Hi, I'd like us to build a column palletizing robot cell: a four-axis robot, the roller conveyor that feeds it, places for two pallets and the fence. It's for small food and feed packers who still stack by hand and can't get people for the job. I expect to sell about 60 a year. Reach is 2 m and payload 100 kg at the wrist, on an ISO 9409-1-125-6-M10 flange, because some customers will bolt on their own tools. We supply a gripper for closed cartons, 380 x 306 x 310 mm and up to 30 kg. It must keep hold of the carton when somebody hits the stop or the mains fail. Pallets are 1,200 x 1,000 x 150 mm, stacked to 1.6 m with the pallet included, at six cartons a minute, each put down within 2 mm.

The halls are dusty, run two shifts and have 3.3 m ceilings. We get 5.5 x 4.3 m of floor, conveyor included, and the complete cell may weigh 1.5 t. There's 400 V three-phase, with 8.25 kW allowed for the robot's own drives, and air at 6 bar. Fence the front and both sides, with mesh to ISO 13857. The customer puts a light curtain across the open back, where the pallets leave. A fitter has to be able to change any motor on site, wherever the robot happened to stop.

We're a steel fabrication and machining shop. There's no money for casting patterns or moulds, and our biggest machine is a flat router table: long work can lie on it but not stand. Parts and labour should stay under €35,000 a cell. The control cabinet is a separate job.

# The design

**What has to be moved**

1. **Load cases.** The gripping face must travel from 460 mm (top of a carton on the pallet) to over 1,700 mm: four layers end at 1,390 mm, and a carton hanging 310 mm below the face has to pass over them. I estimate 340 kg on the lift with the payload on, and 700 kg m² about the column with the arm straight. Six cartons a minute leaves 10 s a cycle.

**Keeping gravity on one axis**

2. **The whole column turns, and a carriage lifts a level two-link arm.** Slew, elbow and wrist turn about vertical axes, so only the lift works against gravity.
   - A shoulder joint on the carriage would put a ring, gearbox and motor of about 95 kg on the lift: 435 kg x 9.81 m/s² = 4.3 kN just to hold it, which leaves almost nothing of the 4.4 kN that a 3 kW drive gives continuously.
   - A sliding 2 m beam, drawn in to 0.94 m for the nearest cartons, would stick out 1.06 m behind, where pallets are fetched.

3. **Links of 1,100 and 900 mm.** They give the 2,000 mm reach. At its ±135° limit the elbow brings the wrist in to 0.79 m. The farthest carton stands 1,987 mm out, so the pallets fit beside the column and save floor.

4. **Column: S355 hollow section, 300 x 260 x 8 mm.** It weighs about 170 kg. An iron casting with 20 mm walls would add some 210 kg, take the cell far past 1.5 t and need a pattern. Stiffness sets the section: 100 kg at 2 m tilts it by 1.96 kN m x 2.1 m / EI = 0.2 mrad, or 0.4 mm at the tool.

**Lifting without a counterweight**

5. **Rack and pinion.** A 40 mm ball screw with 20 mm lead needs 1,875 rpm for 625 mm/s, but over 2 m, with one end fixed and the other supported, only about 1,400 is safe against whirling. A 20-tooth module 3 pinion behind a 10:1 gearbox gives 628 mm/s at 2,000 rpm. The load is 340 x 11.8 = 4.0 kN, against 4.4 kN rated and 11 kN peak. A counterweight would add another 240 kg, so there is none.

6. **Holding the arm.** The motor's brake holds 35 N m against 340 x 9.81 x 0.03 / 10 = 10 N m. It leaves with the motor, so a turnbuckle first ties the carriage to one of 17 threads in the column, 100 mm apart. Its take-up spans 107 mm, so every height is covered. It pulls 4.4 kN at most and is rated 9 kN.

7. **Guides.** Two size 35 rails stand 220 mm apart, with blocks 422 mm apart in height. Gravity puts about 3.5 kN m / 0.422 / 2 = 4 kN on a block. A crash into the slew stop adds up to 40 kN; the blocks are rated 49.5 kN. Bellows and side covers keep the dust off, and a felt pinion greases the rack.

**Turning 2 m of arm accurately**

8. **Slewing ring with an outside gear.** Its open middle passes the cables, which a solid reducer on the axis would block. A 17-tooth pinion on the 102-tooth ring and a 20:1 gearbox make 120:1, for 100°/s. Stopping in 0.7 s takes 700 x 2.5 = 1.75 kN m, against 1.45 rated and 3.6 peak.

9. **Adjustable mesh.** Play at the ring's 255 mm radius grows nearly eightfold at the tool. The gearbox sits in an eccentric bush that moves it 0.5 mm either way. The play is set to 0.05 mm at the ring's high point, where it costs 0.4 mm at 2 m; elsewhere it is somewhat more.

10. **Elbow and wrist.** The elbow has a 1.5 kW motor and a 111:1 cycloidal reducer whose own bearings carry the outer link. Stopping 114 kg m² from 150°/s in 0.7 s takes 430 N m, against 425 rated and 1,270 peak. The wrist has 0.75 kW and an 80:1 strain wave gear: 118 N m rated, 304 peak. A crossed roller bearing carries the tool.

11. **End stops.** Polyurethane buffers end the lift, with overtravel sensors 60 mm before the lower and 35 mm before the upper. Slew and elbow have steel cups that crush once and are replaced.

**Holding a carton through a stop**

12. **Foam vacuum pad.** Clamp jaws need room beside each carton, and these stand 4 mm apart. The pad has 32 cells; the 24 that a crosswise carton covers hold 24 x 85 = 2,040 N at -50 kPa. With friction 0.5 a 30 kg carton slips at 870 N; a ramped stop asks 240 N. The valve is open without current, so a power cut keeps the vacuum on while there is air.

**Cables and cell**

13. **Cables.** Twelve leads enter at the back of the base, are clamped under the deck and rise through the ring, with at least 1.1 m free to twist. A cable chain follows the lift, and conduits arch over elbow and wrist.

14. **Fence and infeed.** The conveyor and mesh panels are bought; the posts are ours. The mesh leaves 20 mm slots, for which ISO 13857 asks 120 mm of distance.

**How the shop makes it**

- Base, column, links and tool frame: sawn, plasma-cut or laser-cut, then welded. At 60 a year this needs no tooling.
- Rail and rack seats: milled after welding in one clamping, with the column lying on the router table.
- Ring seat under the column: sent out to a horizontal boring mill, since the column cannot stand on our table.
- Gear seats in the links: turned discs with 3 mm of stock, finished after welding.
- Carriage plate: sawn flat bar, faced on both sides.
- Pinions: hobbed and case-hardened, bores ground last.
- Adapters, bush, wrist housing and tool flange: turned, then drilled.
- Suction plate: milled. Covers: laser-cut, bent where needed.
- Bought: servos, gearboxes, ring, rails, rack, bellows, chain, ejector, connectors.

**Order of assembly and service**

1. Screw the ring to the base, and bolt the base to the floor plate.
2. Lower the column on four eye bolts and screw the ring from above.
3. Fit the slew drive, set its mesh and close the hatch.
4. Fit rails, rack and blocks, then carriage and inner link; hang them on the turnbuckle.
5. Fit bellows and lift drive, and stow the turnbuckle.
6. Add elbow drive, outer link, wrist and tool.
7. Pull in the cables, opening the hatch again to tighten their clamp, then place fence and conveyor.

**Check against the brief**

- Reach 2 m: met.
- Payload 100 kg: met on drive forces, if the controller keeps the load under 10 m/s². The wrist bearing's static safety is then about 1.8, and the outer link's weld sees an estimated 42 MPa range against 53 allowed. Both are to be tested, and so is a power cut, where the slew's brake alone would slow the load at about 35 x 120 / 700 x 2 = 12 m/s². That is too much, so a power buffer in the cabinet lets the drives ramp down before the brakes close.
- Flange: met for bolt circle, threads, pilot and outside diameter. The screws would fit on 145 mm, but a tool that centres on the rim needs the standard's 160.
- 30 kg carton through a stop: to be tested on real board. By estimate the pad holds 3.5 times what a ramped stop asks, but only 1.5 times what the brakes ask in a power cut, which is thin for porous board; the buffered ramp restores the 3.5. The air can fail, and a power cut stops the compressor too: a 40 l air tank with check valve and pressure switch, by the cabinet, feeds the ejector until the robot has set the carton down, half a cycle or about 5 s. The ejector uses no more than the 700 l/min that it draws, or 58 l in that time; the tank gives 40 x 1.5 = 60 l between 5.5 bar, where the switch trips, and 4 bar. Whether the vacuum still holds at 4 bar is to be tested, and a hose that bursts past the tank is not covered. In a power cut the power buffer carries the drives that long too, so that nobody has to reach under a hanging carton: 8.25 kW x 5 s / 0.8 = 52 kJ, and 1 kJ for the 24 V, so it holds 60 kJ.
- Stack 1.6 m: met for these cartons. Four layers end at 1,390 mm, and a fifth would pass 1.6 m. The face works from 213 to 1,768 mm, so a carton clears the fourth layer by 68 mm. A stack of the full 1.6 m would have to be filled from its open side.
- Six a minute: to be tested. Two swings of 1.7 s, 2 m of lifting with its ramps and 1 s of gripping make about 9 s.
- Within 2 mm: to be tested.
- Ceiling 3.3 m: met; the conduit peaks at about 2.94 m.
- Floor: met for the cell itself, about 5.0 x 3.9 m. The customer's light curtain has to stand at least 1.6 m/s x 0.7 s = 1.1 m behind the moving parts. The turntable alone reaches 0.4 m behind the slew axis, and the controller's zone must keep the arm, which can swing farther back, within that; so with the curtain the depth comes to about 4.7 m: missed against 4.3 m. The curtain's response and a resolution of 30 mm add about 1.6 m/s x 0.05 s + 8 x (30 - 14) mm = 0.2 m. The side fences end 1.1 to 1.2 m short of the curtain, so each needs another panel and post, which aren't in the model yet. A stop short enough would take the load past 10 m/s², and a shorter conveyor would take the tunnel's room, so: can the halls spare 0.6 m more?
- Mass: missed by this estimate. As drawn it is about 1,435 kg estimated, without pallets and cartons; leads, tunnel and air tank add a guessed 10 + 20 + 20 = 50 kg, and the longer side fences 2 x (18.6 + 8) = 53 kg. That makes 1,538 kg against 1.5 t, before the strips under the panels. About 40 kg and the strips' mass must come out of the steelwork, or the buyer must allow more. The floor plate has a 700 mm opening under the base, which saves 60 kg: with a full plate the cell would come to 1,598 kg.
- Drives 8.25 kW: met exactly; the conveyor's 0.18 kW comes on top.
- Mesh: met only while the controller's zone keeps arm and tool 120 mm away, and 300 mm wherever they are more than 2 m up, since both can reach the fence. Its mesh ends at 2.49 m, which counts as 2.4 m by ISO 13857: a person can reach 300 mm over it, but up to 800 mm over one of 1.8 m. Under the panels it is missed: 130 mm stay open, enough for an arm, so a strip must close that gap down to 20 mm. The carton opening is missed, and needs its own safety assessment: it must get a tunnel round the cartons, and the gaps beside and under the conveyor must be shut. The standard's table for openings ends at 120 mm, so it must still be checked whether the 1 m of bed before the pick keeps a reaching person far enough out.
- Motor change at any height: met. The screw that clamps the lift motor's shaft must first face its access hole, which takes up to 19 mm of travel on the turnbuckle with the brake released.
- Dust and two shifts: bellows, seals and grease points are there; life is to be tested.
- €35,000: not costed; bought parts, material and shop hours must be priced before release. Stock sections, no patterns, one motor type for slew and lift, and a bought conveyor serve it.

Trade-offs: the tool's conduit limits the wrist to ±130°, though the bare flange turns ±360°. Overtravel takes 105 mm of the 1,660 mm stroke.

Open points, which the model below doesn't show yet:
- No release without them: the tunnel, the strips under the panels and the longer side fences. The mass must be added up again with them.
- Power buffer and air tank come with the cabinet, and there is no release without them either.
- Waiting for the buyer's answer: the depth and the mass.

design.py (build123d, millimetres) builds the pieces and their assembly, and ends with product, the parts list, where each made piece names the folder of its shop programs. Its other words: bodies: what moves as one, the first standing still; joins: how the copies of a body hold; joints: a tree, each at 0 in the pose drawn; stops: copies that meet at the end of a range; loops: pins that close a linkage; couples: gears, screws, belts and cables; cables: drawn only; order: each copy with the way it comes from, and how far; show: about six seconds of the product at work; stands: false if it is held, hung or bolted down; mounted: what a wall, door or bench holds; slings: cloth or cord fast to two bodies; yearly: how many are made in a year; spec: the ratings, loads, sizes and flows of such a product; drives: what moves each axis; tools: tool points with their payload. Part 1 of 6:

FILE: design.py
"""Four-axis column palletizing robot, 100 kg at 2 m, with its fence, infeed conveyor and pallets."""
import functools
import math

from build123d import *


UP, DOWN = (Align.CENTER, Align.CENTER, Align.MIN), (Align.CENTER, Align.CENTER, Align.MAX)
CUT = Mode.SUBTRACT


def ring_of(circle, count, start=0):
    return [(circle / 2 * math.cos(a), circle / 2 * math.sin(a)) for a in (math.radians(start + 360 * k / count) for k in range(count))]


def row_of(pitch, count):
    return [pitch * (k - (count - 1) / 2) for k in range(count)]


def corners(a, b, about=(0, 0)):
    return [(about[0] + i * a, about[1] + j * b) for i in (-1, 1) for j in (-1, 1)]


# Places on a face, with z pointing out of it.
def on_z(points, z, way=1):
    return [Plane((x, y, z), x_dir=(1, 0, 0), z_dir=(0, 0, way)).location for x, y in points]


def on_y(points, y, way=1):
    return [Plane((x, y, z), x_dir=(1, 0, 0), z_dir=(0, way, 0)).location for x, z in points]


def on_x(points, x, way=1):
    return [Plane((x, y, z), x_dir=(0, 1, 0), z_dir=(way, 0, 0)).location for y, z in points]


def on_rim(d, angles, z):
    """On a cylinder about z; x points up."""
    return [Rot(0, 0, angle) * Plane((d / 2, 0, z), x_dir=(0, 0, 1), z_dir=(1, 0, 0)).location for angle in angles]


def within(frames, places):
    return [frame * place for frame in (frames if isinstance(frames, list) else [frames]) for place in places]


# ---------------------------------------------------------------- sizes
# Metric screws: coarse pitch, clearance hole, socket head, counterbore, key.
PITCH = {3: 0.5, 4: 0.7, 5: 0.8, 6: 1, 8: 1.25, 10: 1.5, 12: 1.75, 16: 2, 20: 2.5}
CLEAR = {3: 3.4, 4: 4.5, 5: 5.5, 6: 6.6, 8: 9, 10: 11, 12: 13.5, 16: 17.5, 20: 22}
HEAD = {3: 5.5, 4: 7, 5: 8.5, 6: 10, 8: 13, 10: 16, 12: 18, 16: 24}
BUTTON = {4: 7.6, 5: 9.5, 6: 10.5}
SINK = {4: 8, 5: 9.5, 6: 11, 8: 14, 10: 18, 12: 20, 16: 26}
KEY = {3: 2.5, 4: 3, 5: 4, 6: 5, 8: 6, 10: 8, 12: 10, 16: 14, 20: 17}
LEAD_IN = 0.5  # chamfer on spigots and seats
SEAL_LEAD, SEAL_ANGLE = 2, 30  # lead-in of a bore that an O-ring enters
FIT = 0.04  # a spigot is so much under its seat; the elbow reducer's seat, milled after welding, is as much over
PORT, PORT_PITCH, PORT_DEPTH = 8, 1, 10  # M8 x 1, for grease nipples and drain plugs
GAUGE_D, GAUGE_DEPTH = 6, 5  # a two-pin gauge in a pair of these holes sets a rotary axis to zero
WELD_GAP = 0.2  # a disc is so much under the seat that it is welded into
WELD_SHOULDER, WELD_STOCK = 1.5, 3  # a pipe is bored so much a side for its disc; the disc keeps so much on each gear seat until its link is welded

# Axes. The arm stands straight, along -y.
INNER_LINK, OUTER_LINK = 1100, 900
SLEW_RANGE, LIFT_RANGE, ELBOW_RANGE, WRIST_RANGE = 170, (-1560, 100), 135, 360
TOOL_SWING = 130  # the controller's safe limit for the wrist while the vacuum tool is plugged in; its conduit then clears the link by 15 mm
PAYLOAD, PAD_PAYLOAD = 100, 30  # kg on the wrist's flange, and on the foam pad

# Floor plate and base
FLOOR_X, FLOOR_Y, FLOOR_T, FLOOR_R, EAR_W, EAR_L = 1040, 1300, 20, 20, 90, 80
FLOOR_BORE = 700  # inside the base flange's bore; it saves 60 kg
ANCHORS, ANCHOR_HOLE = corners((FLOOR_X - EAR_W) / 2, (FLOOR_Y + EAR_L) / 2), 18
FLANGE_D, FLANGE_BORE, FLANGE_T, FLANGE_CIRCLE = 1020, 740, 20, 900
BASE_BOLTS, LEVELLERS = ring_of(FLANGE_CIRCLE, 4), ring_of(FLANGE_CIRCLE, 4, 45)
EARTH = ring_of(FLANGE_CIRCLE, 1, 112.5)  # takes the earth bond, on a spot left bare of paint
DRUM_D, DRUM_T, DRUM_H, DRUM_SEAM = 796, 6, 227, 1
DRUM_Z = FLOOR_T + FLANGE_T
WINDOWS_AT, WINDOWS_HALF, WINDOWS = 30, 15, ((56, 168), (212, DRUM_Z + DRUM_H))  # service windows under and over the deck
HATCH_T, HATCH_HALF, HATCH_Z = 2, 19, 50
HATCH_SCREWS = [at for z in (70, 240) for at in on_rim(DRUM_D, (WINDOWS_AT - 17, WINDOWS_AT + 17), z)]
DECK_Z, DECK_T, DECK_BORE, SEAT_DEPTH = 179, 25, 380, 1
DRAINS, DRAIN_D = ring_of(600, 6, 30), 8
RIB_T, RIB_TOP, RIB_FOOT, RIB_TOE, RIB_COUNT = 12, 200, 22, 20, 6
ZERO_W, ZERO_H, ZERO_T, ZERO_Z, ZERO_SCREWS, ZERO_GAUGE = 40, 56, 12, 232, [(0, -18), (0, 2)], [(0, 18)]
BOX_W, BOX_H, BOX_WALL, BOX_L, BOX_FACE, BOX_Z = 250, 100, 8, 50, 415, 116  # connector collar at the back
PANEL_T, PANEL_SCREWS = 5, corners((BOX_W - BOX_WALL) / 2, 25)
INLET_X, INLET_CUT, INLET_FLANGE, INLET_SCREWS = (-85, -25, 35), (35, 66), (45, 94), corners(16, 41.5)  # size 10B heavy-duty connectors
AIR_INLET_X, AIR_INLET_D, AIR_TUBE = 90, 20, 12
# A DIN 3015-1 clamp of size 5 under the deck grips all twelve leads, so that their twist and weight stay off the inlets' contacts
HARNESS_HALF, HARNESS_BORE, HARNESS_SINK, HARNESS_Y = (71, 30, 29), 35, 8, 212
HARNESS_SCREWS = [(x, 0) for x in row_of(52, 2)]

# Slew drive but for its motor
RING_OD, RING_ID, RING_BALLS, RING_BALL, RING_H, RING_STEP = 493, 307, 400, 25, 60, 10
RING_Z = DECK_Z + DECK_T - SEAT_DEPTH
RING_OUTER_CIRCLE, RING_PILOT, RING_PLAY = 457, (RING_BALLS - 2, 3), 0.2  # the inner ring is centred in the turntable
RING_OUTER_SCREWS, RING_SINK, RING_THREADS, RING_THREAD_L = ring_of(RING_OUTER_CIRCLE, 18, 10), 14, ring_of(343, 24), 24
RING_INNER_SCREWS = [at for k, at in enumerate(RING_THREADS) if k % 12 not in (2, 3, 9, 10)]  # from above; the column's corners stand over the other eight threads
RING_PORT_CIRCLE, RING_PORT_ANGLES, RING_PORT_D = 370, (7.5, 127.5), 5  # grease goes through turntable and inner ring to the balls
RING_PORTS = [ring_of(RING_PORT_CIRCLE, 1, angle)[0] for angle in RING_PORT_ANGLES]
KEY_PLUGS = [ring_of(RING_OUTER_CIRCLE, 1, angle)[0] for angle in (-15, 15)]  # a key reaches each of the outer ring's screws through one of them as the column turns
SLEW_MODULE, RING_TEETH, SLEW_TEETH, SLEW_BACKLASH = 5, 102, 17, 0.1
SLEW_Y = SLEW_MODULE * (RING_TEETH + SLEW_TEETH) / 2
GREASE_PLUG = [(SLEW_MODULE * RING_TEETH / 2, 0)]  # over the teeth
# The gearbox sits in an eccentric bush, whose slots move it 0.5 mm to or from the ring. The backlash is set to 0.05 mm at the ring's marked high point, which faces the hatch
BUSH_D, BUSH_PLAY, BUSH_L, BUSH_FLANGE, BUSH_FLANGE_T, BUSH_OFFSET, BUSH_SWING, BUSH_CIRCLE = 146, 0.15, 17.5, 200, 15, 2, 15, 176
BUSH_AT, BUSH_SEAT, BUSH_SCREWS = (BUSH_OFFSET, SLEW_Y), (BUSH_FLANGE + 2, 12), ring_of(BUSH_CIRCLE, 4)
STOP_W, STOP_D, STOP_H, STOP_OUT, LUG_D, LUG_OUT = 25, 43, 58, 391.7, 100, 386  # the stop is welded to deck and drum

# End stops. A steel cup folds up by two thirds in a crash, and is then replaced
# Slew: 58 kN over 20 mm take 1,200 J, and the loaded arm has 1,070. Elbow: 24 kN over 21 mm take 500 J, against 390.
SLEW_CRUSH, ELBOW_CRUSH, CRUSH_L, CRUSH_FLOOR = (36, 2.5), (30, 1.5), 32, 3  # diameter, wall
SLEW_CRUSH_AT = (366, -32)  # radius; height, from the turntable's underside
BUFFER_LARGE = (50, 45, 10, 28)  # the lift's: diameter, height, stud, its length

# Turntable and column; heights on the column count from the turntable's top
TABLE_D, TABLE_T, TABLE_BORE, TABLE_TOP = 810, 30, 160, 300
COLUMN_W, COLUMN_D, COLUMN_H, COLUMN_WALL = 300, 260, 2570, 8
FACE = -COLUMN_D / 2
WINDOW, WINDOW_AT = (76, 200, 10), (42, 216)  # width, height, corner radius; y, z on the left wall
CABLE_HOLE, CABLE_HOLE_AT = 70, (58, 1425)
SLEW_HOLE, SLEW_HOLE_AT = 50, (-100, 240)  # x, z on the back wall
ACCESS, ACCESS_AT, ACCESS_COVER = (76, 96, 10), (52, 1633), (124, 150, 2)
ACCESS_SCREWS = corners(50, 60)
GUSSET_FOOT, GUSSET_TOE, GUSSET_H, GUSSET_T, GUSSET_Y = 68, 14, 525, 12, 104
GUSSET_HOLE, GUSSET_HOLES = 20, [(31, 58), (31, 163)]
CAP_D, CAP_T = 420, 10
LIFTING_THREADS, LIFTING_M, LIFTING_BOSS = corners(105, 85), 16, (40, 20)  # for four DIN 580 eye bolts of 700 kg, plugged in service
# The parking stay hangs the arm from the column at any height: one eye on the carriage's edge, under the right side cover, the other on one of a row of threads.
# Its take-up spans 107 mm of height, and it pulls 4.4 kN at most, with the payload on. It is stowed on two of the same threads
STAY_M, STAY_SHUT, STAY_BODY, STAY_EYE, STAY_SPACER = 12, 200, (25, 125), (25, 14), (20, 13, 10)
STAY_THREADS, STAY_ON_CARRIAGE = [(-100, 1425 + z) for z in row_of(STAY_SHUT / 2, 17)], 60
POST_D, POST_Y = 50, -213  # buffer posts, inside the bellows
SENSOR_X, SENSOR_D, SENSOR_PITCH, SENSOR_L, SENSOR_GAP, SENSOR_PLUG_L = -55, 18, 1, 70, 3, 40
OVERTRAVEL = (60, 35)  # the sensors trip so far before the buffers; from full speed the brake alone needs 53 mm down and 33 up

# Size 35 profile rails on seat bars, and the rack
RAIL_X, RAIL_L, RAIL_Z, RAIL_W, RAIL_H, RAIL_WAIST, RAIL_SINK = 110, 2280, 1280, 34, 29, 25, 12
RAIL_SCREWS = [(0, z) for z in row_of(80, 29)]
BLOCK_H, BLOCK_W, BLOCK_L, BLOCK_STEEL, BLOCK_GAP, BLOCK_SCREWS = 55, 70, 112, 80, 7.5, corners(25, 25)
SEAT_H, SEAT_BAR, SEAT_SHOULDER, RAIL_SEAT_W, RACK_SEAT_W = 30, 35, 6, 45, 35
LIFT_MODULE, LIFT_TEETH, LIFT_BACKLASH, RACK_TEETH = 3, 20, 0.15, 200
LIFT_SHIFT = 0.6  # the pinion's profile shift leaves 8.3 mm of rim over its keyway
LIFT_R, RACK_PITCH = LIFT_MODULE * LIFT_TEETH / 2, math.pi * LIFT_MODULE
RACK_X = LIFT_R + LIFT_SHIFT * LIFT_MODULE
RACK_W, RACK_BACK, RACK_SCREW_X, RACK_SEAT_L = 30, 26, 15, 1885  # x counts from the pitch line
RACK_SCREWS = [(RACK_SCREW_X, z) for z in row_of(125, 15)]

# Carriage; heights on it count from the lift pinion's axis
LIFT_Z = 2170
RACK_Z = LIFT_Z - TABLE_TOP - 72 * RACK_PITCH
CARRIAGE_W, CARRIAGE_LOW, CARRIAGE_HIGH, CARRIAGE_T = 300, -105, 395, 30
CARRIAGE_FACE = FACE - SEAT_H - BLOCK_H - CARRIAGE_T
BLOCK_EDGE, BLOCK_SHOULDER = RAIL_X + BLOCK_W / 2, 4  # the right-hand blocks lie against a shoulder
BLOCK_NIPPLE, BLOCK_NIPPLE_Y = 6, -42  # on each block's inner end, behind a side cover
FELT_TEETH, FELT_W, FELT_BORE, FELT_OUT = 18, 28, 12, 26  # a felt pinion greases the rack
FELT_R = LIFT_MODULE * FELT_TEETH / 2
FELT_AT = [(RACK_X - FELT_R, 11 * RACK_PITCH)]
STRIKER, STRIKER_Y, STRIKER_SCREWS = (50, 52, 10), 7, [(-14, 18), (14, 18)]  # covers the whole face of a buffer
BLOCKS = [(x, z) for x in (-RAIL_X, RAIL_X) for z in (-70, 352)]
CARRIAGE_SCREWS = [(x + a, z + b) for x, z in BLOCKS for a, b in BLOCK_SCREWS]
SPARE_THREADS = [(x, 357) for x in (-42, 42)]
NOSE_HOLE = 134  # leaves the gearbox 2 mm each way to set the mesh
GEAR_PLATE_H, GEAR_PLATE_T, GEAR_PLATE_SCREWS, GEAR_PLATE_SLOT = 150, 15, corners(110, 45), 15
SIDE_COVER_D, SIDE_COVER_T, SIDE_SCREWS = 84, 2, [(CARRIAGE_T / 2, z) for z in (-20, 130, 300)]
SIGHT_HOLE, SIGHT_HOLE_AT = 14, (40, 56)
DOG_Z, DOG_X, DOG_W, DOG_H, DOG_T, DOG_SCREWS = 356, -26, 82, 80, 30, [(0, -20), (0, 20)]
DOG_DROP = 10  # the dog's middle lies so far below that of its screws
ANGLE_T, ANGLE_R, ANGLE_H, ANGLE_SCREWS = 3, 3, 25, [(-60, 18), (60, 18)]
BELLOWS_W, BELLOWS_FRONT, BELLOWS_BACK, BELLOWS_FOLD, BELLOWS_CLOTH = 300, -290, -172, 22, 2
# 60 pleats with flanks of 20 mm are 2,400 mm of cloth: each bellows opens to 76 % of that, and closes to 2.8 mm a pleat.
PLEATS, FLANK, OPEN_PITCH, LOWER_OPEN, UPPER_OPEN = 60, BELLOWS_FOLD - BELLOWS_CLOTH, 32, 53, 3
FRAME_T, FRAME_W, FRAME_SCREWS, FRAME_LIP = 6, 32, [(-120, -270), (120, -270)], 18
FOOT_SCREWS = [(x, BELLOWS_FRONT - FRAME_LIP / 2) for x in (-70, 70)]
LOWER_BELLOWS = LIFT_Z + CARRIAGE_LOW - ANGLE_H - TABLE_TOP - 2 * FRAME_T
UPPER_BELLOWS = TABLE_TOP + COLUMN_H - LIFT_Z - CARRIAGE_HIGH - ANGLE_H - 2 * FRAME_T
POST_H = LIFT_Z + CARRIAGE_LOW - ANGLE_T - STRIKER[2] + LIFT_RANGE[0] - TABLE_TOP - BUFFER_LARGE[1]
SENSORS = [(SENSOR_X, LIFT_Z + DOG_Z - DOG_DROP - TABLE_TOP + z) for z in (LIFT_RANGE[0] - DOG_H / 2 + OVERTRAVEL[0], LIFT_RANGE[1] + DOG_H / 2 - OVERTRAVEL[1])]

# AC servos with brake and absolute encoder: 180, 130 and 80 mm frames
# The rating plate: width, length, height on the motor, side. Pads or flutes lie on the four corners, a skirt round the encoder's cap.
M12 = 12  # the signal connectors' thread
SERVO_LARGE = dict(name="AC servo motor 3 kW 400 V, 14.3 N m, 2000 rpm, with 35 N m brake, thermal protector and absolute encoder", grams=22000, bearing=(40, 80, 18), eye=75,
                   plate=(32, 50, 157, -1), pads=(56, 64, 2), flutes=(), skirt=None,
                   frame=180, corner=89, flange=20, body=225, cap=(124, 55), spigot=(114.3, 4), circle=200, screw=12, shaft=(35, 65), key=(10, 3), sockets=((30, 160, 62), (22, 248, 34)))
SERVO_MEDIUM = dict(name="AC servo motor 1.5 kW 400 V, 4.8 N m, 3000 rpm, with shaft seal, brake, thermal protector and absolute encoder", grams=9500, bearing=(25, 52, 15), eye=0,
                    plate=(36, 52, 112, 1), pads=None, flutes=row_of(16, 3), skirt=(110, 18),
                    frame=130, corner=65, flange=12, body=176, cap=(88, 48), spigot=(110, 5), circle=145, screw=8, shaft=(22, 55), key=(6, 2.5), sockets=((30, 150, 10), (22, 200, 10)))
SERVO_SMALL = dict(name="AC servo motor 0.75 kW 400 V, 2.4 N m, 3000 rpm, with shaft seal, brake, thermal protector and absolute encoder", grams=3700, bearing=(20, 42, 12), eye=0,
                   plate=(30, 58, 82, 1), pads=None, flutes=(), skirt=None,
                   frame=80, corner=39.5, flange=10, body=150, cap=(78, 28), spigot=(70, 3), circle=90, screw=6, shaft=(19, 35), key=(6, 2.5), sockets=((16, 128, 8), (M12, 164, 8)))
PLUG_THREAD, SHAFT_TAP, RUN = 6, 16, 0.05  # RUN: drawn clearance inside a bought unit

# Planetary gearboxes, 142 mm frame, and their pinions
GEAR_FRAME, GEAR_FLANGE, GEAR_FLATS, GEAR_CORNER, GEAR_NOSE, GEAR_PILOT = 142, 16, 134, 73.5, (130, 30), (100, 4)
GEAR_SCREWS, GEAR_REAR_SCREWS = ring_of(165, 4, 45), ring_of(132, 4, 45)
GEAR_HUB, GEAR_HUB_L, GEAR_SET_Z = 58, 50, 18
GEAR_ROOM, GEAR_WALL, GEAR_SUN, GEAR_COLLAR = 112, 8, 14, 48
SLEW_GEAR = dict(ratio=20, stages=2, grams=17000, length=150, collar=6, shaft=40, key=(12, 8, 45, 5), face=52, module=SLEW_MODULE, teeth=SLEW_TEETH, backlash=SLEW_BACKLASH, shift=0)
LIFT_GEAR = dict(ratio=10, stages=1, grams=11000, length=85, collar=15, shaft=32, key=(10, 8, 45, 5), face=54, module=LIFT_MODULE, teeth=LIFT_TEETH, backlash=LIFT_BACKLASH, shift=LIFT_SHIFT)
KEYWAY, KEYWAY_R = 3.3, 0.5  # DIN 6885 hub depth for both keys; the corners are round for the quench
SHRINK = 0.0005  # of the shaft as measured. The pinions go on at 150 C, under their tempering heat; the fit takes up the play and holds the rated torque, the key the peak
PINION_CAP_D, PINION_CAP_T = 46, 8
MOTOR_PLATE_T = 20

# Inner link; y counts from the carriage's face, z from the lift pinion's axis
ROOT_W, ROOT_H, ROOT_T, ROOT_Z = 220, 170, 25, 210
ROOT_SCREWS, ROOT_DOWELS, DOWEL_D, DOWEL_DEPTH = [(x, z) for x in (-62, 0, 62) for z in (-18, 38)], [(-42, -68), (42, -68)], 12, 16
INNER_W, INNER_H, INNER_WALL, INNER_Z = 200, 120, 8, 220
INNER_L = INNER_LINK + CARRIAGE_FACE - ROOT_T  # from the root plate to the elbow's axis
INNER_GLAND, INNER_HOLE, INNER_HOLE_D, LIFT_HOLE, LIFT_HOLE_D = 357, 225, 80, (25, 535), 50  # from the elbow's axis
KEEL_T, INNER_KEEL, INNER_KEEL_X = 10, (565, 32, 80), 72  # length, depth, run-out

# Elbow; heights count from the cup's underside
ELBOW_Z = 2320
CUP_D, CUP_WALL, CUP_H, CUP_CABLE_HOLE, CUP_CABLE_Z = 273, 10, 132, 40, 88
CUP_FLOOR_T, CUP_FLOOR_BORE, CUP_SEAT = 36, 80, CUP_D - 2 * (CUP_WALL - WELD_SHOULDER)
CYCLO_RATIO, CYCLO_D, CYCLO_FLANGE, CYCLO_BODY, CYCLO_PILOT, CYCLO_L, CYCLO_OUT = 111, 244, 24, 182, 10, 62, 150
CYCLO_INPUT, CYCLO_SUN, CYCLO_SUN_Z, CYCLO_BALL, CYCLO_ROWS = (40, 46), 20, -8, 10, (-14, -50)
CYCLO_SCREWS, CYCLO_OUT_SCREWS, CYCLO_CENTRE = ring_of(214, 12, 15), ring_of(116, 12), 50
ELBOW_ADAPTER_D, ELBOW_ADAPTER_H, ELBOW_ADAPTER_BORE, ELBOW_ADAPTER_SCREWS = 180, 29, 56, ring_of(156, 4)
ELBOW_PORT = on_rim(ELBOW_ADAPTER_D, [30], 14)  # grease goes in here until it comes out clean at the reducer's drain
ELBOW_GAUGE_Z = (14, -42)  # on the right of cup and hub
SPIGOT_L, O_CORD, O_GROOVE = 8, 2, (2.65, 1.55)  # radial O-ring groove: width, depth
HUB_D, HUB_WALL, HUB_H, HUB_TOP, WEB_T, WEB_BORE, WEB_LAND = 254, 16, 130, -28, 25, 24, (156, 2)  # the wall carries the link's underside below the web
HUB_SEAT, HUB_SEAT_DEPTH = HUB_D - 2 * (HUB_WALL - WELD_SHOULDER), HUB_TOP + CYCLO_L + WEB_T
HUB_COVER_T, HUB_COVER_SCREWS = 2, ring_of(HUB_D - HUB_WALL, 4, 45)
ELBOW_STOP_R, ELBOW_STOP_W, ELBOW_STOP_H, ELBOW_CRUSH_Z = 172, 44, 40, 22
ELBOW_STOP_ANGLE, ELBOW_STOP_BACK = 39, 44  # its ends lie so far behind the radius at this angle, so that the lug meets a cup squarely
ELBOW_LUG, ELBOW_LUG_H = 40, 53

# Outer link
OUTER_W, OUTER_H, OUTER_WALL, OUTER_Z = 140, 80, 6, -88
OUTER_GLANDS, OUTER_HOLE, OUTER_HOLE_D = (393, 630), 718, 50  # from the elbow's axis
OUTER_KEEL, OUTER_KEEL_X = (570, 30, 340), 48
OUTER_KEEL_START = math.sqrt((HUB_D / 2) ** 2 - (OUTER_KEEL_X - KEEL_T / 2) ** 2)  # the inner edge butts on the hub; the wedge outside it is welded full, with a fillet on both faces
CHEEK_L, CHEEK_H, CHEEK_T, CHEEK_NOTCH, CHEEK_Y = 126, 56, 5, (90, 30, 44), 820
GLAND_LARGE = dict(conduit=54, plate=96, screw=6, pitch=36)
GLAND_SMALL = dict(conduit=42, plate=84, screw=6, pitch=32)
GLAND_T, GLAND_H, GLAND_LINER = 6, 52, (1.5, 10)  # the liner keeps the cables off the hole's edge

# Wrist, whose inside is; heights count from the cup's underside
WRIST_Z = 2161
WRIST_D, WRIST_WALL, WRIST_H = 168, 8, 110
WRIST_FIT = 0.02  # on the four spigots between circular spline and flexspline
WRIST_FLOOR_T, WRIST_FLOOR_BORE, WRIST_RELIEF, WRIST_SEAT = 34, 80, (86, 1.5), WRIST_D - 2 * (WRIST_WALL - WELD_SHOULDER)
WRIST_ADAPTER_D, WRIST_ADAPTER_H, WRIST_ADAPTER_BORE, WRIST_ADAPTER_SCREWS = 140, 12, 60, ring_of(122, 4)
WAVE_RATIO, WAVE_OD, WAVE_W, WAVE_PD, WAVE_DROP, WAVE_Z = 80, 110, 14, 81.28, 23.8, 7  # strain wave cup set 32
WAVE_BOSS, WAVE_BOSS_T, WAVE_BORE, WAVE_HUB, WAVE_HUB_H = 52, 7, 26, 31.4, 20.2
WAVE_SCREWS, FLEX_SCREWS = ring_of(100, 12), ring_of(40, 8)
HOUSING_D, HOUSING_FLANGE, HOUSING_NECK, HOUSING_H, HOUSING_BORE, HOUSING_LIP = 150, 12, 126, 26, 92, 3
HOUSING_SCREWS, HOUSING_SPIGOT, HOUSING_GROOVE_Z = ring_of(137, 8, 22.5), (120, 6.5), 3.8
WRIST_GAUGE_ANGLE = 90
ROLLER_D, ROLLER_OD, ROLLER_B, ROLLER_CIRCLE, ROLLER_SINK = 55, 120, 15, 85, 5.4  # bolted crossed roller bearing
ROLLER_OUTER_SCREWS, ROLLER_INNER_SCREWS = ring_of(105, 8, 22.5), ring_of(65, 8, 22.5)
TOOL_FLANGE_D, TOOL_FLANGE_T, TOOL_BOSS, TOOL_PILOT = 160, 23, (78, 2), (80, 6)  # ISO 9409-1-125-6-M10
TOOL_DOWEL_ANGLE = 30
TOOL_SCREWS, TOOL_DOWEL, TOOL_DOWEL_D = ring_of(125, 6), ring_of(125, 1, TOOL_DOWEL_ANGLE), 10
TOOL_Z = WRIST_Z - HOUSING_H - ROLLER_B - TOOL_BOSS[1] - TOOL_FLANGE_T
# Grease goes in above the gear, by a nipple on the adapter. With the housing's plug out it passes the teeth, and with the flange's plug out the wave generator's bearing
WRIST_NIPPLE, WRIST_NIPPLE_CIRCLE, WRIST_WAY, WRIST_WAY_ANGLE, WRIST_WAY_Z, WRIST_WAY_PLUG = 6, 116, 4.2, -22.5, 4, (5, 6)
WRIST_INLET, WRIST_CROSS_WAY = on_z(ring_of(WRIST_NIPPLE_CIRCLE, 1, WRIST_WAY_ANGLE), WRIST_ADAPTER_H), on_rim(WRIST_ADAPTER_D, [WRIST_WAY_ANGLE], WRIST_WAY_Z)
FLANGE_DRAIN_Z = 14
HOUSING_DRAIN, FLANGE_DRAIN = on_rim(HOUSING_NECK, [135], -20), on_rim(TOOL_FLANGE_D, [45], FLANGE_DRAIN_Z)

# Vacuum tool; heights count from the tool flange's face
TOOL_HUB_T, TOOL_HUB_BORE = 20, 50
TOOL_HUB_SLOT = 12  # along the radius and a fit wider than the dowel, so that the pilot centres the tool and the dowel only clocks it
TOP_W, TOP_D, TOP_T, TONGUE_W, TONGUE_Y = 200, 216, 10, 104, -145
TONGUE_RIB, TONGUE_RIB_X, TONGUE_RIB_Y, TONGUE_RIB_PLAY = (110, 45, 6), (-46, 46), -110, 1  # length, depth, thickness; it passes through a slit in the cover
SIDE_T, SIDE_H, SIDE_FOOT, SIDE_KINK, SIDE_WAIST, SIDE_HOLE, SIDE_HOLE_AT = 8, 245, 128, 197, 20, 30, (45, -145)
SIDE_TOP = -TOOL_HUB_T - TOP_T
FOOT_IN, FOOT_OUT, FOOT_T, TOOL_RIB = 86, 150, 10, (40, 120, 6)
RED_W, RED_H, RED_SCREW_X, RED_SCREW_Y = 45, 40, 132, 52
RED_SCREWS = corners(RED_SCREW_X, RED_SCREW_Y)
PAD_X, PAD_Y, PAD_R, LID_T, GASKET_T, PLATE_T, FOAM_T = 410, 250, 10, 10, 1, 21, 30
GASKET_FREE, LID_WASHER, RED_SHIM = 1.5, (10, 5.3), (14, 8)  # a ring round each screw stops the gasket at GASKET_T
LID_Z = SIDE_TOP - SIDE_H - FOOT_T - RED_H
PAD_Z = LID_Z - LID_T - GASKET_T - PLATE_T
CHANNELS, CHANNEL_W, CHANNEL_DEPTH = row_of(58, 4), 14, 14
CELLS, FOAM_CELL, ORIFICE = [(x, y) for x in row_of(48, 8) for y in CHANNELS], (38, 48, 12), 1.2
CHANNEL_L = 2 * CELLS[-1][0] + CHANNEL_W
LID_SCREWS = [(x, y) for x in (-190, -64, 64, 190) for y in (-110, 110)] + [(-190, 0), (190, 0)]
COVER_T, COVER_R, COVER_LEG, COVER_SLOT, COVER_SLOT_Z = 1.5, 1.5, 26, (20, 56), -150
COVER_SCREWS = [(96, z) for z in (-22, -112)]
EJECTOR_FOOT, EJECTOR_AXIS, SWITCH_D, SWITCH_H = 8, 26, 16, 48
EJECTOR_D, EJECTOR_L, EJECTOR_Y, EJECTOR_PORT, EJECTOR_SCREWS = 44, 170, CHANNELS[1], 14, [(-24, 26), (24, 26)]
SWITCH_AT = CELLS[-4]
VALVE, VALVE_AT, VALVE_SCREWS = (50, 70, 32), (36, -82), [(-17, 0), (17, 0)]
BOARD, BOARD_AT, BOARD_SCREWS, BOARD_STANDOFF = (76, 56, 1.6), (-25, -95), corners(33, 23), 8
TOOL_SOCKET, TOOL_SOCKET_OUT, TOOL_SOCKET_IN = [(80, -62)], 10, 22  # the tool's cable unplugs here
TERMINALS = [(-16, -22), (0, 22), (16, -22)]  # tool cable, valve, vacuum switch

# Cable chain, 25 x 90 inside, and its brackets
CHAIN_X, CHAIN_W, CHAIN_H, CHAIN_PITCH, CHAIN_CHEEK, CHAIN_PIN, CHAIN_PLAY = -345, 110, 35, 48, 4, 12, 0.15
CHAIN_Y, CHAIN_Z, CHAIN_FIXED, CHAIN_BEND, CHAIN_LINKS = -80, 1626, 4, 9, 30  # first pin; links before the bend, pins in it
CHAIN_END, CHAIN_END_SCREWS = 55, corners(44, 8, (0, 40))
BRACKET, BRACKET_WALL, BRACKET_END, HANGER_T = 50, 3, -400, 6
LOWER_BRACKET_Z, UPPER_BRACKET_Z, BRACKET_SLOT = 1731, 2400, (116, 32, 6)
BRACKET_SLOT_X = CHAIN_X + 10
BRACKET_GUSSET, BRACKET_FLANGE, BRACKET_SCREWS, BRACKET_HOLE = (100, 200, 6), (110, 80, 6), corners(43, 28), 42

# The cell: fence, conveyor, pallets
CELL = Pos(-2545, -2830, 0) * Rot(0, 0, 2)  # the fence's front left post
FENCE_H, FENCE_POST, CORNER_POST, FENCE_WALL, FENCE_GAP = 2500, (40, 60), 60, 2, 5  # the mesh ends 10 mm lower and counts as 2.4 m, behind which ISO 13857 asks 300 mm
FENCE_FOOT, FENCE_LOBE, FENCE_FOOT_T, FENCE_HOLE = 44, 48, 8, 12
PANEL_WIDE, PANEL_MEDIUM, PANEL_NARROW, PANEL_SHORT = 1230, 700, 500, 1010
PANEL_LOW, PANEL_HIGH, PANEL_OVER_CONVEYOR, PANEL_TUBE, PANEL_WALL = 130, 2490, 1350, 20, 1
MESH, WIRES = (23, 95), (3, 6)  # slots of 20 mm, behind which ISO 13857 asks 120 mm
CLIP_T, CLIP_H, CLIP_NUT, CLIP_Z, SHORT_CLIP_Z = 2, 19, (12, 5), (367, 2252), (1412, 2442)
CLIP_SCREW_Z = 10  # above or below a clip's height
CONVEYOR = Pos(-240, -2545, 0)
CONVEYOR_LEGS, CONVEYOR_LEG, CONVEYOR_RAIL_Z, CONVEYOR_RAIL_H, CONVEYOR_GUIDE_Z = (333, 470), 70, 540, 80, 777
# The bed overhangs its legs 150 mm more toward the robot, so that a carton stops with its middle 1,945 mm from the slew axis
CONVEYOR_L, CONVEYOR_MIDDLE, CONVEYOR_SHEET = 1370, 75, 4
ROLLERS, ROLLER_TUBE, ROLLER_SPAN, ROLLER_Z, ROLLER_AXLE = [CONVEYOR_MIDDLE + y for y in row_of(105, 13)], 50, (-265, 320), 590, 12
GUIDE_X, END_STOP_Y = ROLLER_SPAN[1] + 5, CONVEYOR_MIDDLE + CONVEYOR_L / 2 - CONVEYOR_SHEET
GUIDE_CLAMPS, GUIDE_ROD_X, GUIDE_ROD_Z, GUIDE_ROD_ARMS = (-390, 210), -165, 720, (210, 620)
SPROCKET_D, SPROCKET_X, ROLLER_CHAIN, DRIVEN_ROLLER, GEARMOTOR_Z = 36, (-320, -282), (8, 6), len(ROLLERS) - 1, 400  # x of the long and the short chain; their width and height
GEARMOTOR_Y, CARTON_SENSOR, TERMINAL_BOX, TERMINAL_BOX_AT = ROLLERS[DRIVEN_ROLLER], (END_STOP_Y - 60, 700), (120, 50, 80), (150, 290)
PALLET, PALLETS = (1000, 1200, 150), [(-1430, -575), (1230, -560)]
CARTON, CARTON_WALL, CARTON_GAP = (380, 306, 310), 4, 4


def chain_bends(lift=0):
    """The angle at each pin of the chain but the last, with the carriage so far above the drawn height."""
    start = CHAIN_FIXED - lift / 2 / CHAIN_PITCH
    return [180 / CHAIN_BEND * max(0, min(k + 1, start + CHAIN_BEND) - max(k, start)) for k in range(CHAIN_LINKS)]


def chain_pins():
    """The place of each link, at its first pin and with y along it, and that of the last pin."""
    places, at = [], Pos(CHAIN_X, CHAIN_Y, CHAIN_Z) * Rot(-90, 0, 0)
    for bend in chain_bends():
        places.append(at := at * Rot(-bend, 0, 0))
        at = at * Pos(0, CHAIN_PITCH, 0)
    return places, at


CHAIN_PLACES, CHAIN_TOP = chain_pins()
LOWER_HANGER_Y = CHAIN_Y + CHAIN_H / 2
UPPER_HANGER_Y = CHAIN_TOP.position.Y - CHAIN_H / 2
LOWER_HANGER_H = LOWER_BRACKET_Z + BRACKET / 2 - CHAIN_Z - CHAIN_H / 2
UPPER_HANGER_H = round(UPPER_BRACKET_Z + BRACKET / 2 - CHAIN_TOP.position.Z - CHAIN_H / 2, 1)
BRACKET_ON_LINK = (UPPER_HANGER_Y + BRACKET / 2 + INNER_LINK, UPPER_BRACKET_Z - LIFT_Z - INNER_Z)


# ---------------------------------------------------------------- features
def drilled(places, d, depth):
    with Locations(*places):
        Cylinder(d / 2, depth, align=DOWN, mode=CUT)


def tapped(places, m, depth):
    """A blind thread, drilled three pitches deeper."""
    drilled(places, m, depth)
    drilled(places, m - PITCH[m], depth + 3 * PITCH[m])


def reamed(places, d, depth):
    """A blind hole for a dowel."""
    drilled(places, d, depth)
    drilled(places, d - 0.2, depth + 0.5)


def ported(places, length):
    """A grease way, tapped at its mouth."""
    drilled(places, PORT, PORT_DEPTH)
    drilled(places, PORT - PORT_PITCH, length)


def counterbored(places, m, depth, sink):
    drilled(places, CLEAR[m], depth)
    drilled(places, SINK[m], sink)


def countersunk(places, m, depth):
    drilled(places, CLEAR[m], depth)
    with Locations(*places):
        Cone(m / 2, 1.12 * m, 0.62 * m, align=DOWN, mode=CUT)


def half_section(*points, lead_in=()):
    """A turned piece's section from (radius, z); the corners whose numbers are given get a lead-in."""
    with BuildSketch(Plane.XZ) as section:
        Polygon(*points, align=None)
        for k in lead_in:
            chamfer([v for v in section.vertices() if math.dist((v.X, v.Y), points[k]) < 1e-6], LEAD_IN)
    return section.sketch


def grooved(r, middle):
    """The corners of an O-ring's groove in a spigot, going up."""
    low, high = middle - O_GROOVE[0] / 2, middle + O_GROOVE[0] / 2
    return (r, low), (r - O_GROOVE[1], low), (r - O_GROOVE[1], high), (r, high)


def seal_mouth(r, z, inward):
    """The two corners of an O-ring's lead-in to a bore: on the face at z, and in the bore."""
    return (r + SEAL_LEAD * math.tan(math.radians(SEAL_ANGLE)), z), (r, z + inward * SEAL_LEAD)


def box_section(plane, w, h, wall):
    """A cold-formed hollow section, with an outer corner radius of two walls."""
    with BuildSketch(plane) as section:
        RectangleRounded(w, h, 2 * wall)
        RectangleRounded(w - 2 * wall, h - 2 * wall, wall, mode=CUT)
    return section.sketch


def bent_section(plane, t, r, *points):
    """Sheet of thickness t about a middle line, bent at an inside radius r."""
    with BuildSketch(plane) as section:
        with BuildLine():
            FilletPolyline(*points, radius=r + t / 2)
        trace(line_width=t)
    return section.sketch


def octagon(flats, corner, z=0):
    """A square with its corners cut back to a distance from the middle."""
    with BuildSketch(Plane.XY.offset(z)) as section:
        Rectangle(flats, flats)
        Rectangle(2 * corner, 2 * corner, rotation=45, mode=Mode.INTERSECT)
    return section.sketch


def gear_outline(module, teeth, backlash, z=0, shift=0):
    """Involute teeth of 20 degrees, with one on +x; under the base circle, the root that a hob leaves."""
    r, step, slope = module * teeth / 2, 2 * math.pi / teeth, math.radians(20)
    base, root, tip = r * math.cos(slope), r - (1.25 - shift) * module, r + (1 + shift) * module
    involute = lambda radius: math.tan(a := math.acos(base / radius)) - a
    corner, thick = 0.2 * module, (math.pi / 2 + 2 * shift * math.tan(slope)) * module - backlash
    deep = r - root - corner
    straight = deep + corner * math.sin(slope)  # the hob's flank ends so far under the pitch circle
    low = math.hypot(r - straight, straight / math.tan(slope)) if shift else max(base, root)
    flank = [(radius := low + (tip - low) * f, thick / (2 * r) + involute(r) - involute(radius)) for f in (0, 0.15, 0.4, 0.7, 1)]
    if root < base:
        land = (math.pi * module - thick) / 2 - (r - root) * math.tan(slope) - corner * math.tan(math.pi / 4 - slope / 2)
        for roll in (1.5 * deep, 0.75 * deep, 0.3 * deep, 0):
            grown = 1 + corner / math.hypot(deep, roll)
            x, y = r - deep * grown, roll * grown
            flank.insert(0, (math.hypot(x, y), step / 2 - (land - roll) / r - math.atan2(y, x)))
    at = lambda radius, a: (radius * math.cos(a), radius * math.sin(a))
    edges = []
    for a in (step * k for k in range(teeth)):
        for side in (-1, 1):
            points = [at(radius, a + side * half) for radius, half in flank]
            edges += [Edge.make_three_point_arc(*points[k:k + 3]) for k in range(0, len(points) - 1, 2)]
        edges.append(Edge.make_three_point_arc(at(tip, a - flank[-1][1]), at(tip, a), at(tip, a + flank[-1][1])))
        edges.append(Edge.make_three_point_arc(at(root, a + flank[0][1]), at(root, a + step / 2), at(root, a + step - flank[0][1])))
    return Pos(0, 0, z) * Face(Wire(edges))


# ---------------------------------------------------------------- base
def make_floor_plate():
    """Each anchor goes through an ear."""
    with BuildPart() as plate:
        with BuildSketch():
            Rectangle(FLOOR_X, FLOOR_Y)
            with Locations(*[(x, 0) for x in row_of(FLOOR_X - EAR_W, 2)]):
                RectangleRounded(EAR_W, FLOOR_Y + 2 * EAR_L, FLOOR_R)
        extrude(amount=FLOOR_T)
        Hole(FLOOR_BORE / 2)
        drilled(on_z(ANCHORS, FLOOR_T), ANCHOR_HOLE, FLOOR_T)
        drilled(on_z(BASE_BOLTS, FLOOR_T), 16, FLOOR_T)
    return plate.part


def make_base_flange():
    with BuildPart() as flange:
        Cylinder(FLANGE_D / 2, FLANGE_T, align=UP)
        Hole(FLANGE_BORE / 2)
        drilled(on_z(BASE_BOLTS, FLANGE_T), CLEAR[16], FLANGE_T)
        drilled(on_z(EARTH, FLANGE_T), 8, FLANGE_T)
        drilled(on_z(LEVELLERS, FLANGE_T), 20, FLANGE_T)
    return flange.part


DRUM_WINDOW = math.degrees(math.asin(((BOX_W + WELD_GAP) / 2) / (DRUM_D / 2 - DRUM_T)))  # half its angle
DRUM_GAP = math.degrees(DRUM_SEAM / DRUM_D)


def make_drum():
    """Rolled from a strip; the seam lies at +x."""
    inside = DRUM_D / 2 - DRUM_T
    with BuildPart() as drum:
        with BuildSketch(Plane.XZ.rotated((0, 0, DRUM_GAP))):
            with Locations((inside, 0)):
                Rectangle(DRUM_T, DRUM_H, align=Align.MIN)
        revolve(axis=Axis.Z, revolution_arc=360 - 2 * DRUM_GAP)
        with BuildSketch(Plane.XZ.rotated((0, 0, 90 - DRUM_WINDOW))):
            with Locations((inside, BOX_Z - DRUM_Z)):
                Rectangle(4 * DRUM_T, BOX_H + WELD_GAP)
        revolve(axis=Axis.Z, revolution_arc=2 * DRUM_WINDOW, mode=CUT)
        with BuildSketch(Plane.XZ.rotated((0, 0, WINDOWS_AT - WINDOWS_HALF))):
            for low, high in WINDOWS:
                with Locations((inside, (low + high) / 2 - DRUM_Z)):
                    Rectangle(4 * DRUM_T, high - low)
        revolve(axis=Axis.Z, revolution_arc=2 * WINDOWS_HALF, mode=CUT)
        drilled(on_y([(x, ZERO_Z - DRUM_Z + z) for x, z in ZERO_SCREWS], -DRUM_D / 2, -1) + within(Pos(0, 0, -DRUM_Z), HATCH_SCREWS), 5, 2 * DRUM_T)
    return drum.part


HATCH_H = DRUM_Z + DRUM_H - HATCH_Z


def make_drum_hatch():
    """Behind it a hand reaches the cables, the slew gear's mesh and the crush cups."""
    with BuildPart() as hatch:
        with BuildSketch(Plane.XZ.rotated((0, 0, WINDOWS_AT - HATCH_HALF))):
            with Locations((DRUM_D / 2, 0)):
                Rectangle(HATCH_T, HATCH_H, align=Align.MIN)
        revolve(axis=Axis.Z, revolution_arc=2 * HATCH_HALF)
        drilled([Pos(0, 0, -HATCH_Z) * at * Pos(0, 0, HATCH_T) for at in HATCH_SCREWS], CLEAR[5], 2 * HATCH_T)
    return hatch.part


def make_deck():
    """Carries the slewing ring in a shallow seat."""
    with BuildPart() as deck:
        Cylinder(DRUM_D / 2 - DRUM_T - WELD_GAP, DECK_T, align=UP)
        Hole(DECK_BORE / 2)
        drilled(on_z([(0, 0)], DECK_T), RING_OD + 1, SEAT_DEPTH)
        drilled(on_z(RING_OUTER_SCREWS, DECK_T), 12, DECK_T)
        drilled(on_z(DRAINS, DECK_T), DRAIN_D, DECK_T)
        tapped(within(Pos(0, HARNESS_Y), on_z(HARNESS_SCREWS, 0, -1)), 6, 12)
    return deck.part


def make_deck_rib():
    h = DECK_Z - DRUM_Z
    with BuildPart() as rib:
        with BuildSketch(Plane.XZ):
            Polygon((0, 0), (0, h), (-RIB_TOP, h), (-RIB_TOP, h - RIB_TOE), (-RIB_FOOT, 0), align=None)
        extrude(amount=RIB_T / 2, both=True)
    return rib.part


def make_connector_collar():
    with BuildPart() as collar:
        extrude(box_section(Plane.XZ, BOX_W, BOX_H, BOX_WALL), BOX_L)
        tapped(on_y(PANEL_SCREWS, 0), 4, 10)
    return collar.part


def make_connector_panel():
    with BuildPart() as panel:
        with BuildSketch(Plane.XZ):
            RectangleRounded(BOX_W + 8, BOX_H + 8, 2 * BOX_WALL)
            with Locations(*[(x, 0) for x in INLET_X]):
                RectangleRounded(*INLET_CUT, 3, mode=CUT)
        extrude(amount=-PANEL_T)
        drilled(on_y(PANEL_SCREWS, PANEL_T), CLEAR[4], PANEL_T)
        drilled(on_y([(x + a, b) for x in INLET_X for a, b in INLET_SCREWS], PANEL_T), 4, PANEL_T)
        drilled(on_y([(AIR_INLET_X, 0)], PANEL_T), AIR_INLET_D + 0.5, PANEL_T)
    return panel.part


def make_zero_block():
    """Its gauge hole stands under the turntable's when the slew is at zero."""
    with BuildPart() as block:
        with BuildSketch(Plane.XZ):
            RectangleRounded(ZERO_W, ZERO_H, 6)
        extrude(amount=ZERO_T)
        drilled(on_y(ZERO_GAUGE, -ZERO_T, -1), GAUGE_D, ZERO_T)
        counterbored(on_y(ZERO_SCREWS, -ZERO_T, -1), 5, ZERO_T, 6)
    return block.part

def make_slew_stop():
    with BuildPart() as stop:
        Box(STOP_W, STOP_D, STOP_H, align=(Align.CENTER, Align.MAX, Align.MIN))
    return stop.part


SLEW_CUPS = [on_x([(LUG_OUT - SLEW_CRUSH_AT[0], SLEW_CRUSH_AT[1])], side * STOP_W / 2, side)[0] for side in (-1, 1)]


def make_slew_lug():
    """Carries a crush cup on each side."""
    with BuildPart() as lug:
        Box(STOP_W, LUG_D, STOP_H, align=(Align.CENTER, Align.MIN, Align.MAX))
        drilled(SLEW_CUPS[:1], 6, STOP_W)
    return lug.part


def crush_cup_section(d, wall):
    r = d / 2
    return half_section((0, 0), (r, 0), (r, CRUSH_L), (r - wall, CRUSH_L), (r - wall, CRUSH_FLOOR), (0, CRUSH_FLOOR))


def crush_cup(size):
    with BuildPart() as cup:
        revolve(crush_cup_section(*size), Axis.Z)
        Hole(CLEAR[6] / 2)
    return cup.part


def make_slew_crush_cup():
    return crush_cup(SLEW_CRUSH)


def make_elbow_crush_cup():
    return crush_cup(ELBOW_CRUSH)


# ---------------------------------------------------------------- column
def make_turntable():
    """The slewing ring and the gearbox's eccentric bush each sit in a fitted seat."""
    with BuildPart() as table:
        Cylinder(TABLE_D / 2, TABLE_T, align=DOWN)
        Hole(TABLE_BORE / 2)
        drilled(on_z([(0, 0)], -TABLE_T, -1), RING_PILOT[0] + RING_PLAY, RING_PILOT[1])
        drilled(on_z(RING_INNER_SCREWS, 0), CLEAR[12], TABLE_T)
        drilled(on_z([BUSH_AT], 0), BUSH_D, TABLE_T)
        drilled(on_z([BUSH_AT], 0), *BUSH_SEAT)
        drilled(on_z(GREASE_PLUG, 0), 16, TABLE_T)
        drilled(on_z(KEY_PLUGS, 0), 20, TABLE_T)
        ported(on_z(RING_PORTS, 0), TABLE_T)
        reamed(on_rim(TABLE_D, [-90], -TABLE_T / 2), GAUGE_D, GAUGE_DEPTH)
        drilled(within(Pos(*BUSH_AT), on_z(BUSH_SCREWS, 0)), 10, TABLE_T)
        tapped(on_z(FOOT_SCREWS, 0), 5, 10)
    return table.part


def make_column_tube():
    with BuildPart() as tube:
        extrude(box_section(Plane.XY, COLUMN_W, COLUMN_D, COLUMN_WALL), COLUMN_H)
        with BuildSketch(Plane.YZ.offset(-COLUMN_W / 2)):
            with Locations(WINDOW_AT):
                RectangleRounded(*WINDOW)
            with Locations(ACCESS_AT):
                RectangleRounded(*ACCESS)
            with Locations(CABLE_HOLE_AT):
                Circle(CABLE_HOLE / 2)
        extrude(amount=COLUMN_WALL, mode=CUT)
        drilled(on_x(corners(*ACCESS_SCREWS[-1], ACCESS_AT), -COLUMN_W / 2, -1), 6, COLUMN_WALL)
        drilled(on_y(SENSORS, FACE, -1), SENSOR_D, COLUMN_WALL)
        drilled(on_y([SLEW_HOLE_AT], -FACE), SLEW_HOLE, COLUMN_WALL)
        drilled(on_x(STAY_THREADS, COLUMN_W / 2), STAY_M, COLUMN_WALL)
    return tube.part


def make_gusset():
    with BuildPart() as gusset:
        with BuildSketch(Plane.XZ):
            Polygon((0, 0), (GUSSET_FOOT, 0), (GUSSET_FOOT, GUSSET_TOE), (GUSSET_TOE, GUSSET_H), (0, GUSSET_H), align=None)
            with Locations(*GUSSET_HOLES):
                Circle(GUSSET_HOLE / 2, mode=CUT)
        extrude(amount=GUSSET_T / 2, both=True)
    return gusset.part


def make_top_cap():
    with BuildPart() as cap:
        with Locations((0, (COLUMN_D - CAP_D) / 2, 0)):
            Box(COLUMN_W, CAP_D, CAP_T, align=UP)
        fillet(cap.edges().filter_by(Axis.Z).group_by(Axis.Y)[-1], 2 * COLUMN_WALL)
        fillet(cap.edges().filter_by(Axis.Z).group_by(Axis.Y)[0], 3)
        countersunk(on_z(FRAME_SCREWS, CAP_T), 5, CAP_T)
        drilled(on_z(LIFTING_THREADS, CAP_T), LIFTING_M, CAP_T)
    return cap.part


def make_lifting_boss():
    """Welded under the cap, and tapped with it for an eye bolt's whole thread."""
    with BuildPart() as boss:
        Cylinder(LIFTING_BOSS[0] / 2, LIFTING_BOSS[1], align=DOWN)
        Hole(LIFTING_M / 2)
    return boss.part


def seat_bar(width, shoulder_x, length, screws):
    """A bar with a seat and a locating shoulder on its +x side, both milled after welding."""
    with BuildPart() as bar:
        with BuildSketch():
            edge = shoulder_x + SEAT_SHOULDER
            Polygon((edge - width, 0), (edge - width, -SEAT_H), (shoulder_x, -SEAT_H), (shoulder_x, -SEAT_BAR), (edge, -SEAT_BAR), (edge, 0), align=None)
        extrude(amount=length / 2, both=True)
        tapped(on_y(screws, -SEAT_H, -1), 8, 21)
    return bar.part


def make_rail_seat():
    return seat_bar(RAIL_SEAT_W, RAIL_W / 2, RAIL_L, RAIL_SCREWS)


def make_rack_seat():
    return seat_bar(RACK_SEAT_W, RACK_BACK, RACK_SEAT_L, RACK_SCREWS)


def make_buffer_post():
    with BuildPart() as post:
        Cylinder(POST_D / 2, POST_H, align=UP)
        tapped(on_z([(0, 0)], POST_H), BUFFER_LARGE[2], BUFFER_LARGE[3] + 3)
    return post.part


def make_access_cover():
    with BuildPart() as cover:
        with BuildSketch(Plane.YZ):
            RectangleRounded(*ACCESS_COVER[:2], 5)
        extrude(amount=-ACCESS_COVER[2])
        drilled(on_x(ACCESS_SCREWS, 0), CLEAR[6], ACCESS_COVER[2])
    return cover.part


# ---------------------------------------------------------------- cable chain brackets
LOWER_BRACKET_L = -BRACKET_END - COLUMN_W / 2
UPPER_BRACKET_L = -BRACKET_END - INNER_W / 2 - BRACKET_FLANGE[2]


def make_lower_bracket():
    with BuildPart() as tube:
        extrude(box_section(Plane.YZ, BRACKET, BRACKET, BRACKET_WALL), LOWER_BRACKET_L)
    return tube.part


def make_upper_bracket():
    """The cables come up from the chain through the slot, and run along it into the link."""
    with BuildPart() as tube:
        extrude(box_section(Plane.YZ, BRACKET, BRACKET, BRACKET_WALL), UPPER_BRACKET_L)
        with BuildSketch(Plane.XY.offset(-BRACKET / 2)):
            with Locations((BRACKET_SLOT_X - BRACKET_END, 0)):
                RectangleRounded(*BRACKET_SLOT)
        extrude(amount=BRACKET_WALL, mode=CUT)
    return tube.part


def hanger(height):
    """The chain's end link is screwed to it; the origin is on the chain's pin."""
    with BuildPart() as plate:
        with BuildSketch(Plane.XZ):
            with Locations((0, CHAIN_H / 2 + (height - 2 * BRACKET_WALL) / 2)):
                RectangleRounded(CHAIN_W, height - 2 * BRACKET_WALL, 3)
        extrude(amount=HANGER_T)
        drilled(on_y(CHAIN_END_SCREWS, 0), CLEAR[6], HANGER_T)
    return plate.part


def make_lower_hanger():
    return hanger(LOWER_HANGER_H)


def make_upper_hanger():
    return hanger(UPPER_HANGER_H)


def rib(foot, height, t, toe=8):
    with BuildPart() as plate:
        with BuildSketch(Plane.XZ):
            Polygon((0, 0), (foot, 0), (foot, toe), (toe, height), (0, height), align=None)
        extrude(amount=t / 2, both=True)
    return plate.part


def make_bracket_gusset():
    return rib(*BRACKET_GUSSET)


def make_bracket_flange():
    with BuildPart() as flange:
        with BuildSketch(Plane.YZ):
            RectangleRounded(*BRACKET_FLANGE[:2], 5)
            Circle(BRACKET_HOLE / 2, mode=CUT)
        extrude(amount=-BRACKET_FLANGE[2])
        drilled(on_x(BRACKET_SCREWS, 0), CLEAR[6], BRACKET_FLANGE[2])
    return flange.part


# ---------------------------------------------------------------- carriage
def make_carriage_plate():
    root = lambda points: [(x, ROOT_Z + z) for x, z in points]
    with BuildPart() as plate:
        with Locations((0, 0, CARRIAGE_LOW)):
            Box(CARRIAGE_W, CARRIAGE_T, CARRIAGE_HIGH - CARRIAGE_LOW, align=(Align.CENTER, Align.MIN, Align.MIN))
        with Locations((BLOCK_EDGE, CARRIAGE_T, CARRIAGE_LOW)):
            Box(CARRIAGE_W / 2 - BLOCK_EDGE, BLOCK_SHOULDER, CARRIAGE_HIGH - CARRIAGE_LOW, align=Align.MIN)
        drilled(on_y([(0, 0)], 0, -1), NOSE_HOLE, CARRIAGE_T)
        drilled(on_y(FELT_AT, 0, -1), PORT, CARRIAGE_T)
        counterbored(on_y(CARRIAGE_SCREWS, 0, -1), 8, CARRIAGE_T, 9)
        counterbored(on_y([(x, DOG_Z + z) for x, z in DOG_SCREWS], 0, -1), 6, CARRIAGE_T, 7)
        drilled(on_y(GEAR_PLATE_SCREWS, 0, -1), 10, CARRIAGE_T)
        counterbored(on_y(root(ROOT_SCREWS), CARRIAGE_T), 16, CARRIAGE_T, 17)
        reamed(on_y(root(ROOT_DOWELS), 0, -1), DOWEL_D, DOWEL_DEPTH)
        tapped(on_y(SPARE_THREADS, 0, -1), 6, 12)
        for side in (-1, 1):
            tapped(on_x(SIDE_SCREWS, side * CARRIAGE_W / 2, side), 5, 10)
        tapped(on_x([(CARRIAGE_T / 2, STAY_ON_CARRIAGE)], CARRIAGE_W / 2), STAY_M, 16)
        tapped(on_z(ANGLE_SCREWS, CARRIAGE_LOW, -1) + on_z(ANGLE_SCREWS, CARRIAGE_HIGH), 5, 10)
        tapped(on_z(STRIKER_SCREWS, CARRIAGE_LOW, -1) + on_z(STRIKER_SCREWS, CARRIAGE_HIGH), 6, 14)
    return plate.part


def make_striker():
    with BuildPart() as striker:
        with BuildSketch():
            with Locations((0, STRIKER_Y)):
                RectangleRounded(*STRIKER[:2], 3, align=(Align.CENTER, Align.MIN))
        extrude(amount=STRIKER[2])
        countersunk(on_z(STRIKER_SCREWS, STRIKER[2]), 6, STRIKER[2])
    return striker.part


def make_gearbox_plate():
    """Slides on its slots to set the pinion's backlash."""
    with BuildPart() as plate:
        with BuildSketch(Plane.XZ):
            Rectangle(CARRIAGE_W - 4, GEAR_PLATE_H)
            Circle(GEAR_NOSE[0] / 2, mode=CUT)
            with Locations(*GEAR_PLATE_SCREWS):
                SlotOverall(GEAR_PLATE_SLOT, CLEAR[10], mode=CUT)
        extrude(amount=GEAR_PLATE_T)
        drilled(on_y(GEAR_SCREWS, 0), 10, GEAR_PLATE_T)
    return plate.part


def make_side_cover():
    with BuildPart() as cover:
        with BuildSketch(Plane.YZ):
            with Locations((SIDE_COVER_D / 2, (CARRIAGE_LOW + CARRIAGE_HIGH) / 2)):
                RectangleRounded(SIDE_COVER_D, CARRIAGE_HIGH - CARRIAGE_LOW, 2)
        extrude(amount=SIDE_COVER_T)
        drilled(on_x(SIDE_SCREWS, SIDE_COVER_T), CLEAR[5], SIDE_COVER_T)
        drilled(on_x([SIGHT_HOLE_AT], SIDE_COVER_T), SIGHT_HOLE, SIDE_COVER_T)
    return cover.part


def make_switch_dog():
    """Passes over the two overtravel sensors, and keeps each covered while its buffer is pressed."""
    with BuildPart() as dog:
        with Locations((DOG_X, 0, -DOG_DROP)):
            Box(DOG_W, DOG_T, DOG_H, align=(Align.CENTER, Align.MIN, Align.CENTER))
        tapped(on_y(DOG_SCREWS, 0, -1), 6, 15)
    return dog.part


ANGLE_LINE = [(CARRIAGE_T, ANGLE_T / 2), (ANGLE_T / 2, ANGLE_T / 2), (ANGLE_T / 2, ANGLE_H - ANGLE_T / 2), (BELLOWS_FRONT - CARRIAGE_FACE, ANGLE_H - ANGLE_T / 2)]
ANGLE_FRAME_SCREWS = [(x, y - CARRIAGE_FACE) for x, y in FRAME_SCREWS]


def make_bellows_angle():
    """A Z section from the carriage's edge to the end frame of a bellows."""
    with BuildPart() as angle:
        extrude(bent_section(Plane.YZ, ANGLE_T, ANGLE_R, *ANGLE_LINE), CARRIAGE_W / 2, both=True)
        drilled(on_z(ANGLE_SCREWS, ANGLE_T) + on_z(ANGLE_FRAME_SCREWS, ANGLE_H), CLEAR[5], ANGLE_T)
        drilled(on_z(STRIKER_SCREWS, ANGLE_T), CLEAR[6], ANGLE_T)
    return angle.part
